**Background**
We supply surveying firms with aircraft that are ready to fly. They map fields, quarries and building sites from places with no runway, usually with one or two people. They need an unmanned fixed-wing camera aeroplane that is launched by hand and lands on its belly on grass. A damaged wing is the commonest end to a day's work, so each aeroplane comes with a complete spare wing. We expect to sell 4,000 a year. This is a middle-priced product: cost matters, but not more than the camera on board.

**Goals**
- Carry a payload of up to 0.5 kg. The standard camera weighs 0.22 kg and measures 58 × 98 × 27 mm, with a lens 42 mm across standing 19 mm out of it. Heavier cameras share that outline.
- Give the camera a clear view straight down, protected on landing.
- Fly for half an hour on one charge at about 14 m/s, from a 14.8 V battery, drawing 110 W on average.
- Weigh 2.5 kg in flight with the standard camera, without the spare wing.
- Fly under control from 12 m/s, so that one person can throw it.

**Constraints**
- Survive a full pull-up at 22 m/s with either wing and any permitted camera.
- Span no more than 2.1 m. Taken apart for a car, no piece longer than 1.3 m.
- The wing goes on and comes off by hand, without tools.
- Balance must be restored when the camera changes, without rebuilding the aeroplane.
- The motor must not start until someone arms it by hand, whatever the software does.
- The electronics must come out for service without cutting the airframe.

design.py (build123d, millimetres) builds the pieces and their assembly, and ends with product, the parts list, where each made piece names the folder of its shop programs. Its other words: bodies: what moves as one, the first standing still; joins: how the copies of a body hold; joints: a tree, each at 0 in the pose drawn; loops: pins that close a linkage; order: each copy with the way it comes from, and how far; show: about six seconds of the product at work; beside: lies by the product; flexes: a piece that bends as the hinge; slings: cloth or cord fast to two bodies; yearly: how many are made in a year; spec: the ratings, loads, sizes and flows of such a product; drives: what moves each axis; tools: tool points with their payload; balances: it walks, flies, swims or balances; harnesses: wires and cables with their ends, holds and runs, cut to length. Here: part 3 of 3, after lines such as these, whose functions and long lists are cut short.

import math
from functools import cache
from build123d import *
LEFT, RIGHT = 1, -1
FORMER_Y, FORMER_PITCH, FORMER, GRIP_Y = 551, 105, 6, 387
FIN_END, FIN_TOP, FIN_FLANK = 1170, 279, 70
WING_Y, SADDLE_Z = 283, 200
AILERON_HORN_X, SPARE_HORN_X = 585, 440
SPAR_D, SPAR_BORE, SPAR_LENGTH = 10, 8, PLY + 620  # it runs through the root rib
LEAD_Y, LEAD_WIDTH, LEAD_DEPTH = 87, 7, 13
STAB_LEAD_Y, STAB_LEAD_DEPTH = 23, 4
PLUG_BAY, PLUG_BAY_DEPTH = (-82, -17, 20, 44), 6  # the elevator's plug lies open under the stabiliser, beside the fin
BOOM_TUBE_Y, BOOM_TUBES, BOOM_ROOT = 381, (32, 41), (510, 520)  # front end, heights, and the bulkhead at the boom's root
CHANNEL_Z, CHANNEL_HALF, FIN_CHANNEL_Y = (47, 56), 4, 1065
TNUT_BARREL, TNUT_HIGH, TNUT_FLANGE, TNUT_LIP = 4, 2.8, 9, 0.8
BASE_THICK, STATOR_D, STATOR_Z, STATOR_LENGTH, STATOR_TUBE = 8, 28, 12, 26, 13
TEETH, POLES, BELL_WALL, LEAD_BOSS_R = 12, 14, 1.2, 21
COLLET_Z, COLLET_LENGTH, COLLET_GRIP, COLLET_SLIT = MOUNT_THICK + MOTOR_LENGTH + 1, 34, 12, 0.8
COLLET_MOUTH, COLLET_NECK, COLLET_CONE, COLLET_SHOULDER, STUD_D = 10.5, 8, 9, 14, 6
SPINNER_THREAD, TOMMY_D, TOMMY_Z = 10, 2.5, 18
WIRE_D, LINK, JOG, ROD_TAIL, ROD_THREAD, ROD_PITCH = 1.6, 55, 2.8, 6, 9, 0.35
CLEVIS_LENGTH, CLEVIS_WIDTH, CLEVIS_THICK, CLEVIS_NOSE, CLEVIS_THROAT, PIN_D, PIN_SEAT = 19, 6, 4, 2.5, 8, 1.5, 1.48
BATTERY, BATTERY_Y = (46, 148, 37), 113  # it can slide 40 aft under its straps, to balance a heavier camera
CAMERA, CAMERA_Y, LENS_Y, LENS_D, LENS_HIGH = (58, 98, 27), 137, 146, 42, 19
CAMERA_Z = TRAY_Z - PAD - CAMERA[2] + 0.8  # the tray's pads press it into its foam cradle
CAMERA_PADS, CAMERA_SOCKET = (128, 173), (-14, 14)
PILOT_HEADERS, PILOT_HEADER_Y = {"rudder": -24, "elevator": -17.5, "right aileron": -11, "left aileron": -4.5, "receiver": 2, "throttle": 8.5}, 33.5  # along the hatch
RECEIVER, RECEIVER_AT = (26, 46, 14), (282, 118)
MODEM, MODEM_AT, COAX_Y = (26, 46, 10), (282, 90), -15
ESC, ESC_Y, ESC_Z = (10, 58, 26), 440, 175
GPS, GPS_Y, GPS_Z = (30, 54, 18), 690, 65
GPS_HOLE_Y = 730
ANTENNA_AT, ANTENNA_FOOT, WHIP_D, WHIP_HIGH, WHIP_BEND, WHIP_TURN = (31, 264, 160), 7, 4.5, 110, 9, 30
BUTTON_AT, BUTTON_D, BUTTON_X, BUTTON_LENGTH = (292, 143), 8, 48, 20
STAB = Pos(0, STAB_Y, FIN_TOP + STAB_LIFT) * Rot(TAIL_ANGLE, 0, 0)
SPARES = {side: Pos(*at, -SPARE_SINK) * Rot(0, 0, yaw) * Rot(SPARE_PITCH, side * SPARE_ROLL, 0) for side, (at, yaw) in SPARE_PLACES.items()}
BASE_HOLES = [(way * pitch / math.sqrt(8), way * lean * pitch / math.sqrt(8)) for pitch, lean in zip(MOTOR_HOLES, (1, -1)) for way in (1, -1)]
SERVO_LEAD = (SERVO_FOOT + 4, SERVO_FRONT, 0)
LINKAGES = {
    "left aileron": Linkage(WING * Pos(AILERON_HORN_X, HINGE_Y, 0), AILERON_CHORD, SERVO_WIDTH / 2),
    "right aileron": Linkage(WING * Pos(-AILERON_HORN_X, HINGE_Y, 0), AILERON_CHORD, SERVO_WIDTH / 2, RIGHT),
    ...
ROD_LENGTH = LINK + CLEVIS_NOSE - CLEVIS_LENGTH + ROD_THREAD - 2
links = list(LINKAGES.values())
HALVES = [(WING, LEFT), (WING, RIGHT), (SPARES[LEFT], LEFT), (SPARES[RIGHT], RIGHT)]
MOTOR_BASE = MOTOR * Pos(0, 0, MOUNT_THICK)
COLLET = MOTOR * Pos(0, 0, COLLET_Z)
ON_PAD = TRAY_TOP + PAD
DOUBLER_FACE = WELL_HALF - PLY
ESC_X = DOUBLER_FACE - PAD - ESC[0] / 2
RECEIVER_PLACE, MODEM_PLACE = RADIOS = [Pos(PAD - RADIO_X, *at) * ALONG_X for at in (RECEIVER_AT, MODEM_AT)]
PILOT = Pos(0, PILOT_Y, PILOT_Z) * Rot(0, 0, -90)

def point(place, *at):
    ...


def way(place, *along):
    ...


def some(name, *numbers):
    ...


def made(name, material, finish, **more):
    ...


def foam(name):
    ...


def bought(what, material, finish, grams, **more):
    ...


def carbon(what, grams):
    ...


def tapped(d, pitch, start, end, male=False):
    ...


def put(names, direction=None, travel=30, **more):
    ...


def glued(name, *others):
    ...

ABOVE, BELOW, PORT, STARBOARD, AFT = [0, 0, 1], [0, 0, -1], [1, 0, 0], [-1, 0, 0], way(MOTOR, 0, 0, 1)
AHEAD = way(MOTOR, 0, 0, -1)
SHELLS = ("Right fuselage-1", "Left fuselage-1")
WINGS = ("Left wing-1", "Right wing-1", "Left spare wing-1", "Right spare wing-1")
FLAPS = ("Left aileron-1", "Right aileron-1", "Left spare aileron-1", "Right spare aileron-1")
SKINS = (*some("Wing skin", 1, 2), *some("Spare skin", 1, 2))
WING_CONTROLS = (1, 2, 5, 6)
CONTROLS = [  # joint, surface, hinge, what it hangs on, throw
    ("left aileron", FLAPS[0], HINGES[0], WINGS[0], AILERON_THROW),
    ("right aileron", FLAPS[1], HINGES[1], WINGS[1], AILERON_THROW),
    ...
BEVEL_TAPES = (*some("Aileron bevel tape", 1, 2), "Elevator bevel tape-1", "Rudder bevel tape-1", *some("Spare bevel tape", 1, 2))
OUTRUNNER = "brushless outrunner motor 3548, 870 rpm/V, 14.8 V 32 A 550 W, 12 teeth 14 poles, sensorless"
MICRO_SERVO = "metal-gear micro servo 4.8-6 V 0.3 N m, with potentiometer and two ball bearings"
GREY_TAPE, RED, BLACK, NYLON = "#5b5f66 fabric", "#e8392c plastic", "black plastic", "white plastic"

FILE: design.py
def linkage_steps(n):
    """Both tapes of the hinge, then pushrod, clevis, horn and pin of the nth control."""
    link = links[n - 1]
    return [
        put(CONTROLS[n - 1][2], way(link.face, 0, 0, 1)),
        put(BEVEL_TAPES[n - 1], way(link.face, 0, 0, -1)),
        put(f"Pushrod-{n}", in_place="threaded"),  # its Z-bend is rocked through the arm
        put(f"Clevis-{n}", way(link.clevis, 0, 1, 0), 9),
        put(f"Backing plate-{n}", way(link.face, 0, 0, 1), 14),
        put(f"Horn-{n}", way(link.face, 0, 0, -1), 10),
        put(some("Horn screw", 2 * n - 1, 2 * n), way(link.face, 0, 0, -1), 12),
        put(f"Clevis pin-{n}", way(link.face, 1, 0, 0), 7),
    ]


def servo_steps(n):
    return [{"group": f"servo {n}", "steps": [put([f"Servo-{n}", f"Servo arm-{n}"])]}, put(f"@servo {n}", PORT if n == 4 else way(links[n - 1].face, 0, 0, -1))]


def wing_steps(n):
    """The nth wing half."""
    (place, side), control = HALVES[n - 1], WING_CONTROLS[n - 1]
    under, root = way(place, 0, 0, -1), way(place, -side, 0, 0)
    return [
        put(WINGS[n - 1]),
        put(f"Wing spar-{n}", under),
        put(f"Spar plug-{n}", root, 280),
        put(f"Root rib-{n}", root),
        *([put(f"Wing stiffener-{n}", ABOVE), put(f"Wing stiffener-{n + 2}", BELOW)] if n <= 2 else []),
        put(f"Band guard-{n}", ABOVE),
        *servo_steps(control),
        put(SKINS[n - 1], under),
        put(FLAPS[n - 1], way(place, 0, 1, 0), 55),
        *linkage_steps(control),
    ]


def lug_steps(n, direction):
    return [{"group": f"lug {n}", "steps": [put(f"Tray lug-{n}"), put(f"Blind nut-{n + 10}", BELOW)]}, put(f"@lug {n}", direction, 50)]


def fitted(steps):
    """The copies that some steps put."""
    return [name for step in steps for name in (fitted(step["steps"]) if "group" in step else step["put"]) if not name.startswith("@")]


# Wiring
# 14.8 V, 32 A: battery, its XT60 plug (the main isolator, behind the side hatch), 40 A fuse and shunt on the power board, XT60, speed controller, three bullet leads, motor.
# 5 V, 5 A: converter on the power board, with its own fuse ahead of the motor's; XH lead, autopilot (4.2 A with all servos stalled).
# Each branch leaves the autopilot through a current limiter: 1.9 A at most to each servo (AWG26), 1 A to receiver (AWG26), modem, camera and satellite receiver (AWG28, JST GH).
# 3.3 V, 0.6 A: regulator on the autopilot, from the 5 V rail or its USB socket, for its controller, gyros, barometer and log memory.
# Each servo has its own bridge and potentiometer, and takes pulses from its header; the speed controller takes them from the throttle header.
# The spare wing's servos plug into the aileron extensions when it is fitted.
# The autopilot's shutter output releases the camera.
# Each press of the arming button sets or clears a latch, which lights it; only while the latch is set does a gate pass the throttle pulses, whatever the firmware does. They also stop when the receiver loses its signal.
# The latch runs on the battery's 5 V alone, not on USB. A reset chip holds it off for 0.2 s after power-up, longer than the 20 ms filter on the button, so that a button held in does not arm it.
# The pack has no protection board: the speed controller's cut-off and the autopilot's buzzer guard it. Its balance lead is left off
SIGNAL = 0.01
FORE, BACK = [0, -1, 0], [0, 1, 0]
ESC_FRONT, TAIL_PAIR, FIN_PAIR = ESC_Y - ESC[1] / 2, point(STAB, -50, 38, PLUG_BAY_DEPTH - 1.5), (-5, 1012, 122)


def board_end(board, number, **more):
    return {"board": f"{board} board-1", "ref": f"J{number}", **more}


def header(name):
    return board_end("Autopilot", list(PILOT_HEADERS).index(name) + 2, keyed="label", after="@radio tray")


def end(on, by, at, out, row=PORT, **more):
    return {"on": on, "by": by, "at": list(at), "out": out, "row": row, **more}


def servo_end(n):
    place = links[n - 1].servo
    return end(f"Servo-{n}", "lead", point(place, *SERVO_LEAD), way(place, 0, -1, 0), way(place, 0, 0, 1), pitch=1)


def taped(on, at, along=FORE):
    return {"by": "tape", "on": on, "at": list(at), "along": along}


def tacked(on, first, along, pitch, count):
    """A straight run in a channel, taped down at even steps."""
    tapes = [taped(on, Vector(first) + Vector(along) * pitch * k, along) for k in range(count)]
    return [item for tape in tapes for item in (pitch, tape)][1:]


def harness(name, after, first, last, run, cover=None):
    """run: free lengths, points and holds between the two ends."""
    holds = {f"hold{k}": item for k, item in enumerate(run) if isinstance(item, dict)}
    via = ["a", *(f"hold{k}" if isinstance(item, dict) else item for k, item in enumerate(run)), "b"]
    return {"name": name, "after": after, "ends": {"a": first, "b": last}, "holds": holds, "runs": [{"via": via, "cover": cover} if cover else via]}


def wires(size, *cores):
    """From pin to like pin; each core is its net, colour and amps, or None for an empty pin."""
    return {"wires": [[core[0], f"a.{pin}", f"b.{pin}", f"{size} {core[1]}", core[2]] for pin, core in enumerate(cores, 1) if core]}


def servo_lead(name, signal, after, first, last, run):
    net = signal.upper().replace(" ", "_")
    return harness(name, after, first, last, run, "bonded") | wires("AWG26", (net, "orange", SIGNAL), (f"+5V_{net}", "red", 0.7), ("GND", "black", 0.7))


def power_lead(name, plus, after, first, last, run):
    return harness(name, after, first, last, run) | wires("AWG12 silicone", ("GND", "black", 30), (plus, "red", 30))


def over_header(name, inboard, high):
    return point(PILOT, PILOT_HEADERS[name], PILOT_HEADER_Y - inboard, high)


def down_the_boom(name, side):
    """From the foot of the fin through the boom's formers, along the upper tube, and up onto a header."""
    return [[side * 2, 1012, 70], [side * 2, 1002, 54], *tacked(SHELLS[0], (side * 1.8, FORMER_Y + 4 * FORMER_PITCH, CHANNEL_Z[0] + 1.8), FORE, FORMER_PITCH, 5),
            95, taped("Boom tube-2", (side * 1.8, 460, BOOM_TUBES[1] + 4.6)), 150, [18 - side * 3, 408, 88], over_header(name, 6, 40)]


def aileron_leads(n, name, side):
    """The servo's lead is taped at both ends and can be drawn through the ribs; its extension reaches out of the well, to be plugged before the wing goes on."""
    x, y, z = abs(point(links[n - 1].servo, *SERVO_LEAD)[0]) - 14, WING_Y + LEAD_Y, SADDLE_Z + LEAD_DEPTH - 2
    doubler, pair, title = f"Saddle doubler-{n}", (side * (DOUBLER_FACE - 2), y - 32, 192), name.capitalize()
    return [
        servo_lead(f"{title} lead", name, f"@servo {n}", servo_end(n), end(doubler, "Dupont 3", pair, BACK, ABOVE, mates=f"{title} extension.a", keyed="label", after="@wing"),
                   [31, *tacked(WINGS[n - 1], (side * x, y, z), [-side, 0, 0], 518, 2), 90, [side * 8, y + 2, z - 10], [side * 6, y + 26, 186]]),
        servo_lead(f"{title} extension", name, "@left half", end(doubler, "Dupont 3", pair, FORE, ABOVE, mates=f"{title} lead.b", keyed="label"), header(name),
                   [110, [side * 14, 300, 172], [side * 24, 318, 150], taped(SHELLS[2 - n], (side * 41, 346, 142), BACK), 65 if side == LEFT else 110, over_header(name, 14 - side * 12, 52)]),
    ]


def spare_lead(n, name, side):
    """Its plug lies taped under the root until this wing is fitted."""
    place, half = SPARES[side], CONTROLS[n - 1][3]
    x, z = SPARE_HORN_X - JOG + SERVO_LEAD[0] - 14, LEAD_DEPTH - 2
    plug = end(half, "Dupont 3", point(place, side * 10, LEAD_Y + 100, -1.5), way(place, 0, -1, 0), way(place, 1, 0, 0), keyed="label")
    return servo_lead(f"Spare {name} lead", name, f"@servo {n}", servo_end(n), plug,
                      [31, *tacked(half, point(place, side * x, LEAD_Y, z), way(place, -side, 0, 0), 370, 2), 115, point(place, side * 10, LEAD_Y + 1, -1), point(place, side * 10, LEAD_Y + 20, -4)])


HARNESSES = [
    power_lead("Battery lead", "VBAT", "@battery tray", end("Battery-1", "lead", (10, BATTERY_Y + BATTERY[1] / 2, ON_PAD + 28), BACK, pitch=6), board_end("Power", 1, keyed="female"),
               [150, [18, 288, 122]]),
    power_lead("Controller supply", "VESC", "@radio tray", end("Speed controller-1", "lead", (ESC_X, ESC_FRONT, ESC_Z + 3), FORE, ABOVE, pitch=8), board_end("Power", 2, keyed="male"),
               [150, [-4, 345, 150]]),
    harness("Throttle lead", "@radio tray", end("Speed controller-1", "lead", (ESC_X, ESC_FRONT, ESC_Z - 8), FORE, pitch=1), header("throttle"), [125, [20, 360, 142]], "twisted")
    | wires("AWG26", ("THROTTLE", "white", SIGNAL), None, ("GND", "black", SIGNAL)),
    harness("Motor leads", "@motor", end("Motor base-1", "lead", point(MOTOR_BASE, 0, LEAD_BOSS_R, 2), AHEAD, pitch=4),
            end("Speed controller-1", "bullet", (ESC_X, ESC_FRONT + ESC[1] + 3, ESC_Z), BACK, ABOVE, pitch=7), [73, [0, 525, 178]])
    | wires("AWG14 silicone", ("U", "black", 26), ("V", "red", 26), ("W", "black", 26)),
    harness("Autopilot supply", "@radio tray", board_end("Power", 3), board_end("Autopilot", 1), [75, [-24, 316, 106]], "twisted")
    | wires("AWG22", *[("+5V", "red", 2.5)] * 2, ("AMPS", "yellow", SIGNAL), ("VOLTS", "white", SIGNAL), *[("GND", "black", 2.5)] * 2),
    servo_lead("Receiver lead", "receiver", "@radio tray", end("Receiver-1", "Dupont 3", point(RECEIVER_PLACE, 0, RECEIVER[1] / 2, RECEIVER[2] / 2), BACK, ABOVE, keyed="label"),
               header("receiver"), [110, [-22, 346, 120], over_header("receiver", 14, 44)]),
    harness("Modem lead", "@radio tray", end("Modem-1", "JST GH 4", point(MODEM_PLACE, 0, MODEM[1] / 2, MODEM[2] / 2), BACK, ABOVE), board_end("Autopilot", 9),
            [100, [-43, 335, 92], [-24, 368, 100]], "twisted")
    | wires("AWG28", ("+5V_MODEM", "red", 0.5), ("MODEM_TX", "yellow", SIGNAL), ("MODEM_RX", "green", SIGNAL), ("GND", "black", 0.5)),

    harness("Arming lead", "@radio tray", end("Arming button-1", "lead", (BUTTON_X - BUTTON_LENGTH, *BUTTON_AT), STARBOARD, ABOVE, pitch=1.5), board_end("Autopilot", 10),
            [100, [8, 308, 138], [0, 326, 108]], "twisted")
    | wires("AWG28", ("ARM_FEED", "red", SIGNAL), ("ARM", "white", SIGNAL), ("ARM_LAMP", "yellow", SIGNAL), None, ("GND", "black", SIGNAL)),
    harness("Shutter lead", "Camera-1", end("Camera-1", "micro USB", (CAMERA_SOCKET[0], CAMERA_Y + CAMERA[1] / 2, CAMERA_Z + CAMERA_SOCKET[1]), BACK), board_end("Autopilot", 11),
            [117, [-34, 266, 39], taped(SHELLS[0], (-52.5, 305, 52), BACK), 110, [-46, 350, 74], [-38, 374, 94]], "twisted")
    | {"wires": [["+5V_CAMERA", "a.1", "b.1", "AWG28 red", 0.5], ["SHUTTER", "a.4", "b.2", "AWG28 white", SIGNAL], ["GND", "a.5", "b.3", "AWG28 black", 0.5]]},
    harness("GPS lead", "GPS receiver-1", end("GPS receiver-1", "lead", (0, GPS_Y + GPS[1] / 2, GPS_Z + 7), BACK, pitch=0.8), board_end("Autopilot", 8, after="@radio tray"),
            [50, [0, GPS_HOLE_Y + 1, 64], taped(SHELLS[0], (-2, 704, 59), FORE), 49, *tacked(SHELLS[0], (-1, FORMER_Y + FORMER_PITCH, CHANNEL_Z[1] - 2), FORE, FORMER_PITCH, 2),
             115, taped("Boom tube-2", (-5, 445, BOOM_TUBES[1] + 1)), 120, [-2, 404, 70], [4, 396, 98]], "braid")
    | wires("AWG28", ("+5V_GPS", "red", 0.1), ("GPS_TX", "yellow", SIGNAL), ("GPS_RX", "green", SIGNAL), ("SCL", "white", SIGNAL), ("SDA", "blue", SIGNAL), ("GND", "black", 0.1)),
    harness("Antenna lead", "@left half", end("Antenna-1", "lead", ANTENNA_AT, BELOW), end("Modem-1", "U.FL", point(MODEM_PLACE, 0, COAX_Y, MODEM[2] + 1), PORT, ABOVE, exit=FORE),
            [110, [18, 264, 142], [-20, 260, 120], [-28, 256, 98]])
    | {"cables": [{"kind": "coax", "d": 1.13, "from": "a", "to": "b", "amps": 0.1}]},
    servo_lead("Rudder lead", "rudder", "@servo 4", servo_end(4), end(SHELLS[0], "Dupont 3", FIN_PAIR, ABOVE, BACK, mates="Rudder extension.a", keyed="label"),
               [82, [2, 1027, 114], [0, 1021, 148]]),
    servo_lead("Rudder extension", "rudder", "@servo 4", end(SHELLS[0], "Dupont 3", FIN_PAIR, BELOW, BACK, mates="Rudder lead.b", keyed="label"), header("rudder"),
               [95, *down_the_boom("rudder", RIGHT)]),
    servo_lead("Elevator extension", "elevator", "@servo 4", end("Stabiliser-1", "Dupont 3", TAIL_PAIR, PORT, way(STAB, 0, 1, 0), mates="Elevator lead.b", keyed="label", after="@tailplane"), header("elevator"),
               [50, point(STAB, -12, 31, 1), {"by": "glue", "on": SHELLS[0], "at": [-2, FIN_CHANNEL_Y, FIN_TOP - 12], "along": BELOW},
                120, [0, 1058, 208], taped(SHELLS[0], (-7, 1026, 166), BELOW), 80, taped(SHELLS[0], (-7.5, 1022, 92), BELOW), 85, *down_the_boom("elevator", LEFT)]),
    servo_lead("Elevator lead", "elevator", "@servo 3", servo_end(3), end("Stabiliser-1", "Dupont 3", TAIL_PAIR, STARBOARD, way(STAB, 0, 1, 0), mates="Elevator extension.a", keyed="label", after="@tailplane"),
               [26, taped("Stabiliser-1", point(STAB, 6, STAB_LEAD_Y, STAB_LEAD_DEPTH - 1.8), STARBOARD), 110, point(STAB, -62, STAB_LEAD_Y, 3), point(STAB, -78, 30, 3)]),
    *aileron_leads(1, "left aileron", LEFT),
    *aileron_leads(2, "right aileron", RIGHT),
    spare_lead(5, "left aileron", LEFT),
    spare_lead(6, "right aileron", RIGHT),
]

product = {
    "name": "Fixed-wing foam UAV (pusher aeroplane with T-tail)",
    "yearly": 4000,
    "pieces": {
        **foam("Right fuselage"), **foam("Left fuselage"), **foam("Canopy"), **foam("Side hatch"),
        **foam("Left wing"), **foam("Right wing"), **foam("Left spare wing"), **foam("Right spare wing"),
        **foam("Left aileron"), **foam("Right aileron"), **foam("Left spare aileron"), **foam("Right spare aileron"), **foam("Wing skin"), **foam("Spare skin"),
        **foam("Stabiliser"), **foam("Left tail skin"), **foam("Right tail skin"), **foam("Elevator"), **foam("Rudder"),
        **made("Saddle doubler", "plywood", "plywood"), **made("Battery tray", "plywood", "plywood"), **made("Radio tray", "plywood", "plywood"),
        **made("Tail seat", "plywood", "plywood"), **made("Firewall", "plywood", "plywood"), **made("Root rib", "plywood", "plywood"),
        **made("Fin post", "plywood", "plywood"), **made("Tray lug", "plywood", "plywood"),
        **made("Trim weight", "mild steel S235", "zinc steel"), **made("Camera window", "PC", "clear"),
        **made("Aileron hinge", "PET", NYLON, flexible=True), **made("Elevator hinge", "PET", NYLON, flexible=True), **made("Rudder hinge", "PET", NYLON, flexible=True),
        **made("Spare hinge", "PET", NYLON, flexible=True), **made("Band guard", "PET", NYLON), **made("Foam pad", "foam", "black foam"), **made("Damping pad", "foam", "black foam"),
        **made("Tail bush", "ASA", RED), **made("Horn", "PA6-GF30", NYLON), **made("Backing plate", "PA6", NYLON),
        **made("Clevis", "PA6", NYLON, threads=[tapped(WIRE_D, ROD_PITCH, [0, CLEVIS_NOSE - CLEVIS_LENGTH, 0], [0, CLEVIS_NOSE - CLEVIS_LENGTH + ROD_THREAD, 0])]),
        **made("Pushrod", "stainless steel 304", "stainless steel", threads=[tapped(WIRE_D, ROD_PITCH, [JOG, ROD_LENGTH, 0], [JOG, ROD_LENGTH - ROD_THREAD, 0], True)]),
        **made("Propeller", "PA6-GF30", "#3a3b3e plastic"), **made("Cross mount", "aluminium 6061-T6", "black anodised aluminium"),
        **made("Collet", "aluminium 7075-T6", "aluminium", threads=[tapped(STUD_D, 1, [0, 0, COLLET_LENGTH], [0, 0, COLLET_LENGTH - SPINNER_THREAD], True)]),
        **made("Prop driver", "aluminium 6061-T6", "aluminium"),
        **made("Spinner nut", "aluminium 6061-T6", "aluminium", threads=[tapped(STUD_D, 1, [0, 0, 0], [0, 0, SPINNER_THREAD])]),
        **made("Power board", "FR4", "green plastic"), **made("Autopilot board", "FR4", "green plastic"),
        "Nose tape": bought("cloth tape 48 mm", "fabric", GREY_TAPE, 2),
        "Deck tape": bought("cloth tape 44 mm", "fabric", GREY_TAPE, 0.5),
        "Boom tape": bought("cloth repair tape 48 mm", "fabric", GREY_TAPE, 2),
        "Joint tape": bought("cloth tape 44 mm", "fabric", GREY_TAPE, 1),
        **{f"{name} bevel tape": bought("glass-cloth hinge tape", "fabric", "white fabric", grams) for name, grams in (("Aileron", 0.6), ("Spare", 0.9), ("Elevator", 1), ("Rudder", 0.4))},
        "Wing spar": carbon(f"tube {SPAR_D} x {SPAR_BORE} x {SPAR_LENGTH}", 27), "Wing joiner": carbon("rod 7.8 h9 x 500, centreless ground", 37), "Locating rod": carbon("rod 5 x 120", 4),
        "Spar plug": bought("beech dowel 7.8 x 20", "beech", "beech", 0.7),
        "Wing dowel": carbon("rod 6 x 164", 7.2), "Boom tube": carbon("tube 6 x 4 x 720", 17), "Fin spar": carbon("strip 10 x 1 x 220", 3.4),
        "Stabiliser spar": carbon("rod 3 x 480", 5), "Wing stiffener": carbon("strip 6 x 1 x 360", 3),
        "Wing band": bought("wing rubber band 150 x 6 x 1.5", "rubber", "#e6e2d6 rubber", 3),
        "Magnet": {"bought": "MAGNET 6x3"},
        "Blind nut": bought("pronged T-nut M3", "steel", "zinc steel", 0.6, threads=[tapped(3, 0.5, [0, 0, TNUT_HIGH], [0, 0, -TNUT_LIP])]),
        "Tail screw, nylon patch": {"bought": "ISO4762 M3x25", "finish": "#e8392c paint"}, "Tray screw, nylon patch": {"bought": "ISO4762 M3x8"},
        "Mount screw, thread lock": {"bought": "ISO4762 M3x8"}, "Motor screw, thread lock": {"bought": "ISO10642 M3x8"}, "Horn screw": {"bought": "TAPPING 2.2x9.5"},
        "Board screw, thread lock": {"bought": "ISO4762 M3x10"}, "Spacer": bought("aluminium spacer 6 x 3.2 x 5", "aluminium", "aluminium", 0.3),
        "Clevis pin": bought("knurled hinge pin 1.5 x 6 for plastics", "stainless steel", "stainless steel", 0.1), "Prop washer": {"bought": "ISO7089 M6"},
        "Servo": bought(MICRO_SERVO, "ABS", BLACK, 18), "Servo arm": bought(MICRO_SERVO, "PA6", RED, 2),
        "Motor base": bought(OUTRUNNER, "aluminium", "black anodised aluminium", 17, threads=[tapped(3, 0.5, [x, y, 0], [x, y, BASE_THICK]) for x, y in BASE_HOLES]),
        "Motor stator": bought(OUTRUNNER, "steel", "steel", 48), "Motor winding": bought(OUTRUNNER, "copper", "copper", 22),
        "Motor bearing": bought(OUTRUNNER, "steel", "steel", 2), "Motor bell": bought(OUTRUNNER, "steel", "black paint", 35),
        "Motor magnets": bought(OUTRUNNER, "steel", "nickel", 20), "Motor shaft": bought(OUTRUNNER, "steel", "steel", 11),
        "Battery": bought("LiPo battery 4S 14.8 V 5 Ah, with XT60 lead", "PVC", "#27438c plastic", 520),
        "Battery strap": bought("hook-and-loop strap 16 x 220", "fabric", "black fabric", 3),
        "Controller tie": bought("heat-stabilised cable tie 3.6 x 140", "PA6", BLACK, 0.6),
        "Camera": bought("compact mapping camera 5 V 2.5 W with Wi-Fi, fed and released through its USB socket", "ABS", "dark grey plastic", 220),
        "Speed controller": bought("brushless speed controller 40 A 14.8 V, with brake and low-voltage cut-off", "PVC", "#b3222a plastic", 45),
        "Receiver": bought("2.4 GHz control receiver 5 V, serial output, with failsafe", "ABS", BLACK, 16),
        "Modem": bought("433 MHz telemetry modem 5 V 0.5 W", "ABS", "dark grey plastic", 14),
        "GPS receiver": bought("satellite receiver with compass 5 V", "ABS", BLACK, 20),
        "Antenna": bought("433 MHz whip antenna with coax lead", "TPU", BLACK, 8),
        "Arming button": bought("push-button switch 8 mm, momentary, with red LED", "ABS", BLACK, 4),
    },
    "bodies": {
        "airframe": [],
        "propeller": ["Motor bell-1", "Motor magnets-1", "Motor shaft-1", "Collet-1", "Prop driver-1", "Propeller-1", "Prop washer-1", "Spinner nut-1"],
        **{name: [surface, f"Horn-{n}", f"Backing plate-{n}", *some("Horn screw", 2 * n - 1, 2 * n)] for n, (name, surface, *_) in enumerate(CONTROLS, 1)},
        **{f"{name} arm": [f"Servo arm-{n}"] for n, name in enumerate(LINKAGES, 1)},
        **{f"{name} rod": [f"Pushrod-{n}", f"Clevis-{n}", f"Clevis pin-{n}"] for n, name in enumerate(LINKAGES, 1)},
    },
    "joins": [
        *glued(SHELLS[0], SHELLS[1], "Saddle doubler-2", "Tray lug-2", "Magnet-2", "Servo-4"),
        *glued("Fin post-1", "Fin spar-1", "Tail seat-1", *some("Boom tube", 1, 2)),
        *glued(SHELLS[1], "Saddle doubler-1", "Tray lug-1", *some("Magnet", 1, 5, 6), "Antenna-1", "Arming button-1"),
        *(join for shell in SHELLS for join in glued(
            shell, "Tray lug-3", "Tail seat-1", "Firewall-1", "Fin post-1", "Fin spar-1", "Camera window-1", "Magnet-9", *some("Boom tube", 1, 2), *some("Wing dowel", 1, 2),
            "Nose tape-1", "Deck tape-1", "Boom tape-1", "GPS receiver-1")),
        *glued("Canopy-1", *some("Magnet", 3, 4, 10)), *glued("Side hatch-1", *some("Magnet", 7, 8)),
        *([*some("Magnet", n, n + 2), "magnet"] for n in (1, 2, 5, 6)), [*some("Magnet", 9, 10), "magnet"],
        *([f"Blind nut-{n}", seat, "press"] for n, seat in enumerate(["Firewall-1"] * 4 + ["Tail seat-1"] * 2 + ["Radio tray-1"] * 4 + some("Tray lug", 1, 2, 3), 1)),
        *(join for n, half in enumerate(WINGS, 1) for join in glued(half, f"Wing spar-{n}", f"Root rib-{n}", f"Band guard-{n}", SKINS[n - 1], f"Servo-{WING_CONTROLS[n - 1]}") + glued(f"Wing spar-{n}", f"Spar plug-{n}", f"Root rib-{n}")),
        *(join for n in (1, 2) for join in glued(WINGS[n - 1], *some("Wing stiffener", n, n + 2), "Joint tape-1")),
        *(join for (_, surface, hinge, parent, _), tape in zip(CONTROLS, BEVEL_TAPES) for join in glued(hinge, parent, surface) + glued(tape, parent, surface)),
        *([f"Wing band-{n}", other, "tie"] for n in range(1, 11) for other in (WINGS[(n - 1) % 2], *some("Wing dowel", 1, 2))),  # hooked and stretched by 80%, about 250 N in all
        *glued("Stabiliser-1", "Stabiliser spar-1", "Left tail skin-1", "Right tail skin-1", "Servo-3", *some("Tail bush", 1, 2)),
        *([f"Clevis pin-{n}", f"Clevis-{n}", "press"] for n in range(1, len(links) + 1)),
        ["Collet-1", "Motor shaft-1", "clamp"],  # closed by its cone and nut, with no screw across the slit
        *glued("Battery tray-1", *some("Foam pad", 1, 2, 3, 4)), *glued(SHELLS[0], *some("Foam pad", 5, 6)), *glued("Radio tray-1", "Damping pad-1"),  # pads, tapes and hinges are self-adhesive
        *glued("Foam pad-5", "Receiver-1"), *glued("Foam pad-6", "Modem-1"), *glued("Foam pad-7", "Saddle doubler-1", "Speed controller-1"),
        *glued("Damping pad-1", "Autopilot board-1"),
        *([band, load, "tie"] for band in some("Battery strap", 1, 2) for load in ("Battery-1", "Battery tray-1")),  # the straps close by hook and loop
        *(["Controller tie-1", load, "tie"] for load in ("Speed controller-1", "Saddle doubler-1")),
    ],
    "joints": [
        {"name": "propeller", "type": "hinge", "on": "airframe", "moves": "propeller", "at": point(COLLET), "axis": AFT},
        *(joint for (name, _, hinge, _, throw), link in zip(CONTROLS, links) for joint in (
            {"name": name, "type": "hinge", "on": "airframe", "moves": name, "at": point(link.hinge), "axis": way(link.face, 1, 0, 0), "range": [-throw, throw], "flexes": hinge},
            {"name": f"{name} servo", "type": "hinge", "on": "airframe", "moves": f"{name} arm", "at": point(link.shaft), "axis": way(link.face, 1, 0, 0)},
            {"name": f"{name} rod", "type": "hinge", "on": f"{name} arm", "moves": f"{name} rod", "at": point(link.rod), "axis": way(link.face, 1, 0, 0)},
        )),
    ],
    "slings": [[tape, "airframe", name] for tape, name in zip(BEVEL_TAPES, LINKAGES)],
    "loops": [{"between": [f"{name} rod", name], "at": point(link.clevis), "axis": way(link.face, 1, 0, 0)} for name, link in LINKAGES.items()],
    "drives": [
        {"joint": "propeller", "by": ["Motor stator-1", "Motor magnets-1"], "rated": 0.35, "peak": 0.44, "speed": 77400},  # at 32 and 40 A; the speed is that without load
        *({"joint": name, "by": [f"Servo-{n}", f"Servo arm-{n}"], "rated": 0.33, "peak": 0.34, "speed": 220} for n, name in enumerate(LINKAGES, 1)),  # stall torques at 4.8 and 5 V through the linkage; the servo has no lasting rating
    ],
    "tools": [{"on": "Camera-1", "at": [0, LENS_Y, CAMERA_Z + 2 - LENS_HIGH], "payload_kg": 0.5}],  # the camera is itself 0.22 of this payload
    "harnesses": HARNESSES,
    "balances": True,  # it flies, balanced 80 behind the leading edge (34% of the root chord), 58 ahead of its neutral point
    "beside": fitted(wing_steps(3) + wing_steps(4)) + ["Wing joiner-2", "Locating rod-2"],
    "order": [
        put(SHELLS[0]),
        {"group": "tail frame", "steps": [
            put("Fin post-1"), put(["Fin spar-1", "Tail seat-1"], BACK), put(some("Blind nut", 5, 6), BELOW), put(some("Boom tube", 1, 2), FORE),
        ]},
        put("@tail frame", PORT, 40),
        put("Saddle doubler-2", PORT, 40),
        {"group": "firewall", "steps": [put("Firewall-1"), put(some("Blind nut", 1, 2, 3, 4), AHEAD)]},
        put("@firewall", PORT, 40),
        *lug_steps(2, PORT),
        *lug_steps(3, PORT),
        put(some("Foam pad", 5, 6), PORT, 60),
        put(["Receiver-1", "Modem-1"], PORT, 60),
        *servo_steps(4),
        put("GPS receiver-1", ABOVE),
        {"group": "left half", "steps": [
            put(SHELLS[1]), *lug_steps(1, STARBOARD),
            {"group": "controller", "steps": [put("Saddle doubler-1"), put("Foam pad-7", STARBOARD), put("Speed controller-1", STARBOARD), put("Controller tie-1", in_place="threaded")]},
            put("@controller", STARBOARD),
            put("Antenna-1", ABOVE, 50), put(["Arming button-1", *some("Magnet", 5, 6)], PORT),
        ]},
        put("@left half", PORT, 60),
        put(some("Wing dowel", 1, 2), PORT, 140),
        put(["Deck tape-1", *some("Magnet", 1, 2, 9)], ABOVE),
        put("Camera window-1", BELOW),
        {"group": "radio tray", "steps": [
            put("Radio tray-1"), put(some("Blind nut", 7, 8, 9, 10), BELOW), put(["Damping pad-1", *some("Spacer", 1, 2, 3, 4)], ABOVE),
            put(["Power board-1", "Autopilot board-1"], ABOVE), put(some("Board screw, thread lock", 1, 2, 3, 4), ABOVE),
        ]},
        put("@radio tray", PORT, 110),  # through the side hatch; its screw is driven through the well
        put("Tray screw, nylon patch-3", ABOVE, 150),
        put("Nose tape-1", [0, -1, 0], 55),
        put("Boom tape-1", in_place="wound"),
        put("Rudder-1", [0, 1, 0], 60),
        *linkage_steps(4),
        {"group": "tailplane", "steps": [
            put("Stabiliser-1"), put(["Stabiliser spar-1", "Left tail skin-1", "Right tail skin-1"], way(STAB, 0, 0, -1)), put(some("Tail bush", 1, 2), ABOVE), *servo_steps(3),
            put("Elevator-1", way(STAB, 0, 1, 0), 50), *linkage_steps(3),
        ]},
        put("@tailplane", ABOVE),
        put(some("Tail screw, nylon patch", 1, 2), ABOVE, 35),
        {"group": "motor", "steps": [
            put(["Motor base-1", "Motor stator-1", "Motor winding-1", *some("Motor bearing", 1, 2), "Motor shaft-1", "Motor magnets-1", "Motor bell-1"]),
            put("Cross mount-1", AHEAD), put(some("Motor screw, thread lock", 1, 2, 3, 4), AHEAD),
        ]},
        put("@motor", AFT),
        put(some("Mount screw, thread lock", 1, 2, 3, 4), AFT, 60),
        *(put(name, AFT, 36) for name in ("Collet-1", "Prop driver-1", "Propeller-1", "Prop washer-1", "Spinner nut-1")),
        {"group": "right wing", "steps": wing_steps(2)},
        {"group": "wing", "steps": [
            *wing_steps(1), put(["Wing joiner-1", "Locating rod-1"], STARBOARD, 260), put("@right wing", STARBOARD, 260), put("Joint tape-1", BELOW),
        ]},
        put("@wing", ABOVE, 25),
        put(some("Wing band", *range(1, 11)), in_place="wound"),  # stretched from dowel to dowel
        put("Trim weight-1", path=[[0, 0, 24], [0, 60, 0], [0, 0, 80]]),
        put("Camera-1", path=[[0, 0, 34], [0, 32, 0], [0, 0, 100]]),
        {"group": "battery tray", "steps": [
            put("Battery tray-1"), put(some("Foam pad", 1, 2), ABOVE), put(some("Foam pad", 3, 4), BELOW), put("Battery-1", ABOVE), put(some("Battery strap", 1, 2), in_place="threaded"),
        ]},
        put("@battery tray", path=[[0, 11, 0], [0, 35, 2], [0, 0, 72], [0, -60, 40]]),  # nose first, its tongue into the slot in the nose
        put(some("Tray screw, nylon patch", 1, 2), ABOVE, 90),
        {"group": "hatch", "steps": [put("Side hatch-1"), put(some("Magnet", 7, 8), STARBOARD)]},
        put("@hatch", PORT),
        {"group": "canopy", "steps": [put("Canopy-1"), put(some("Magnet", 3, 4, 10), BELOW)]},
        put("@canopy", ABOVE, 80),
        *(step for n in (3, 4) for step in ({"group": f"spare wing {n - 2}", "steps": wing_steps(n)}, put(f"@spare wing {n - 2}", PORT if n % 2 else STARBOARD, 60))),
        put(["Wing joiner-2", "Locating rod-2"], ABOVE),
    ],
    "show": [
        {"move": {"left aileron": 20, "right aileron": -20, "rudder": -25, "propeller": 360}, "seconds": 1.2},
        {"move": {"left aileron": -20, "right aileron": 20, "rudder": 25, "propeller": 1080}, "seconds": 1.6},
        {"move": {"left aileron": 0, "right aileron": 0, "rudder": 0, "elevator": 20, "propeller": 1800}, "seconds": 1.2},
        {"move": {"elevator": -20, "propeller": 2520}, "seconds": 1.2},
        {"move": {"elevator": 0, "propeller": 3240}, "seconds": 1},
    ],
    "spec": {"grams": 2500, "volts": 14.8, "watts": 110, "run_hours": 0.5},
}
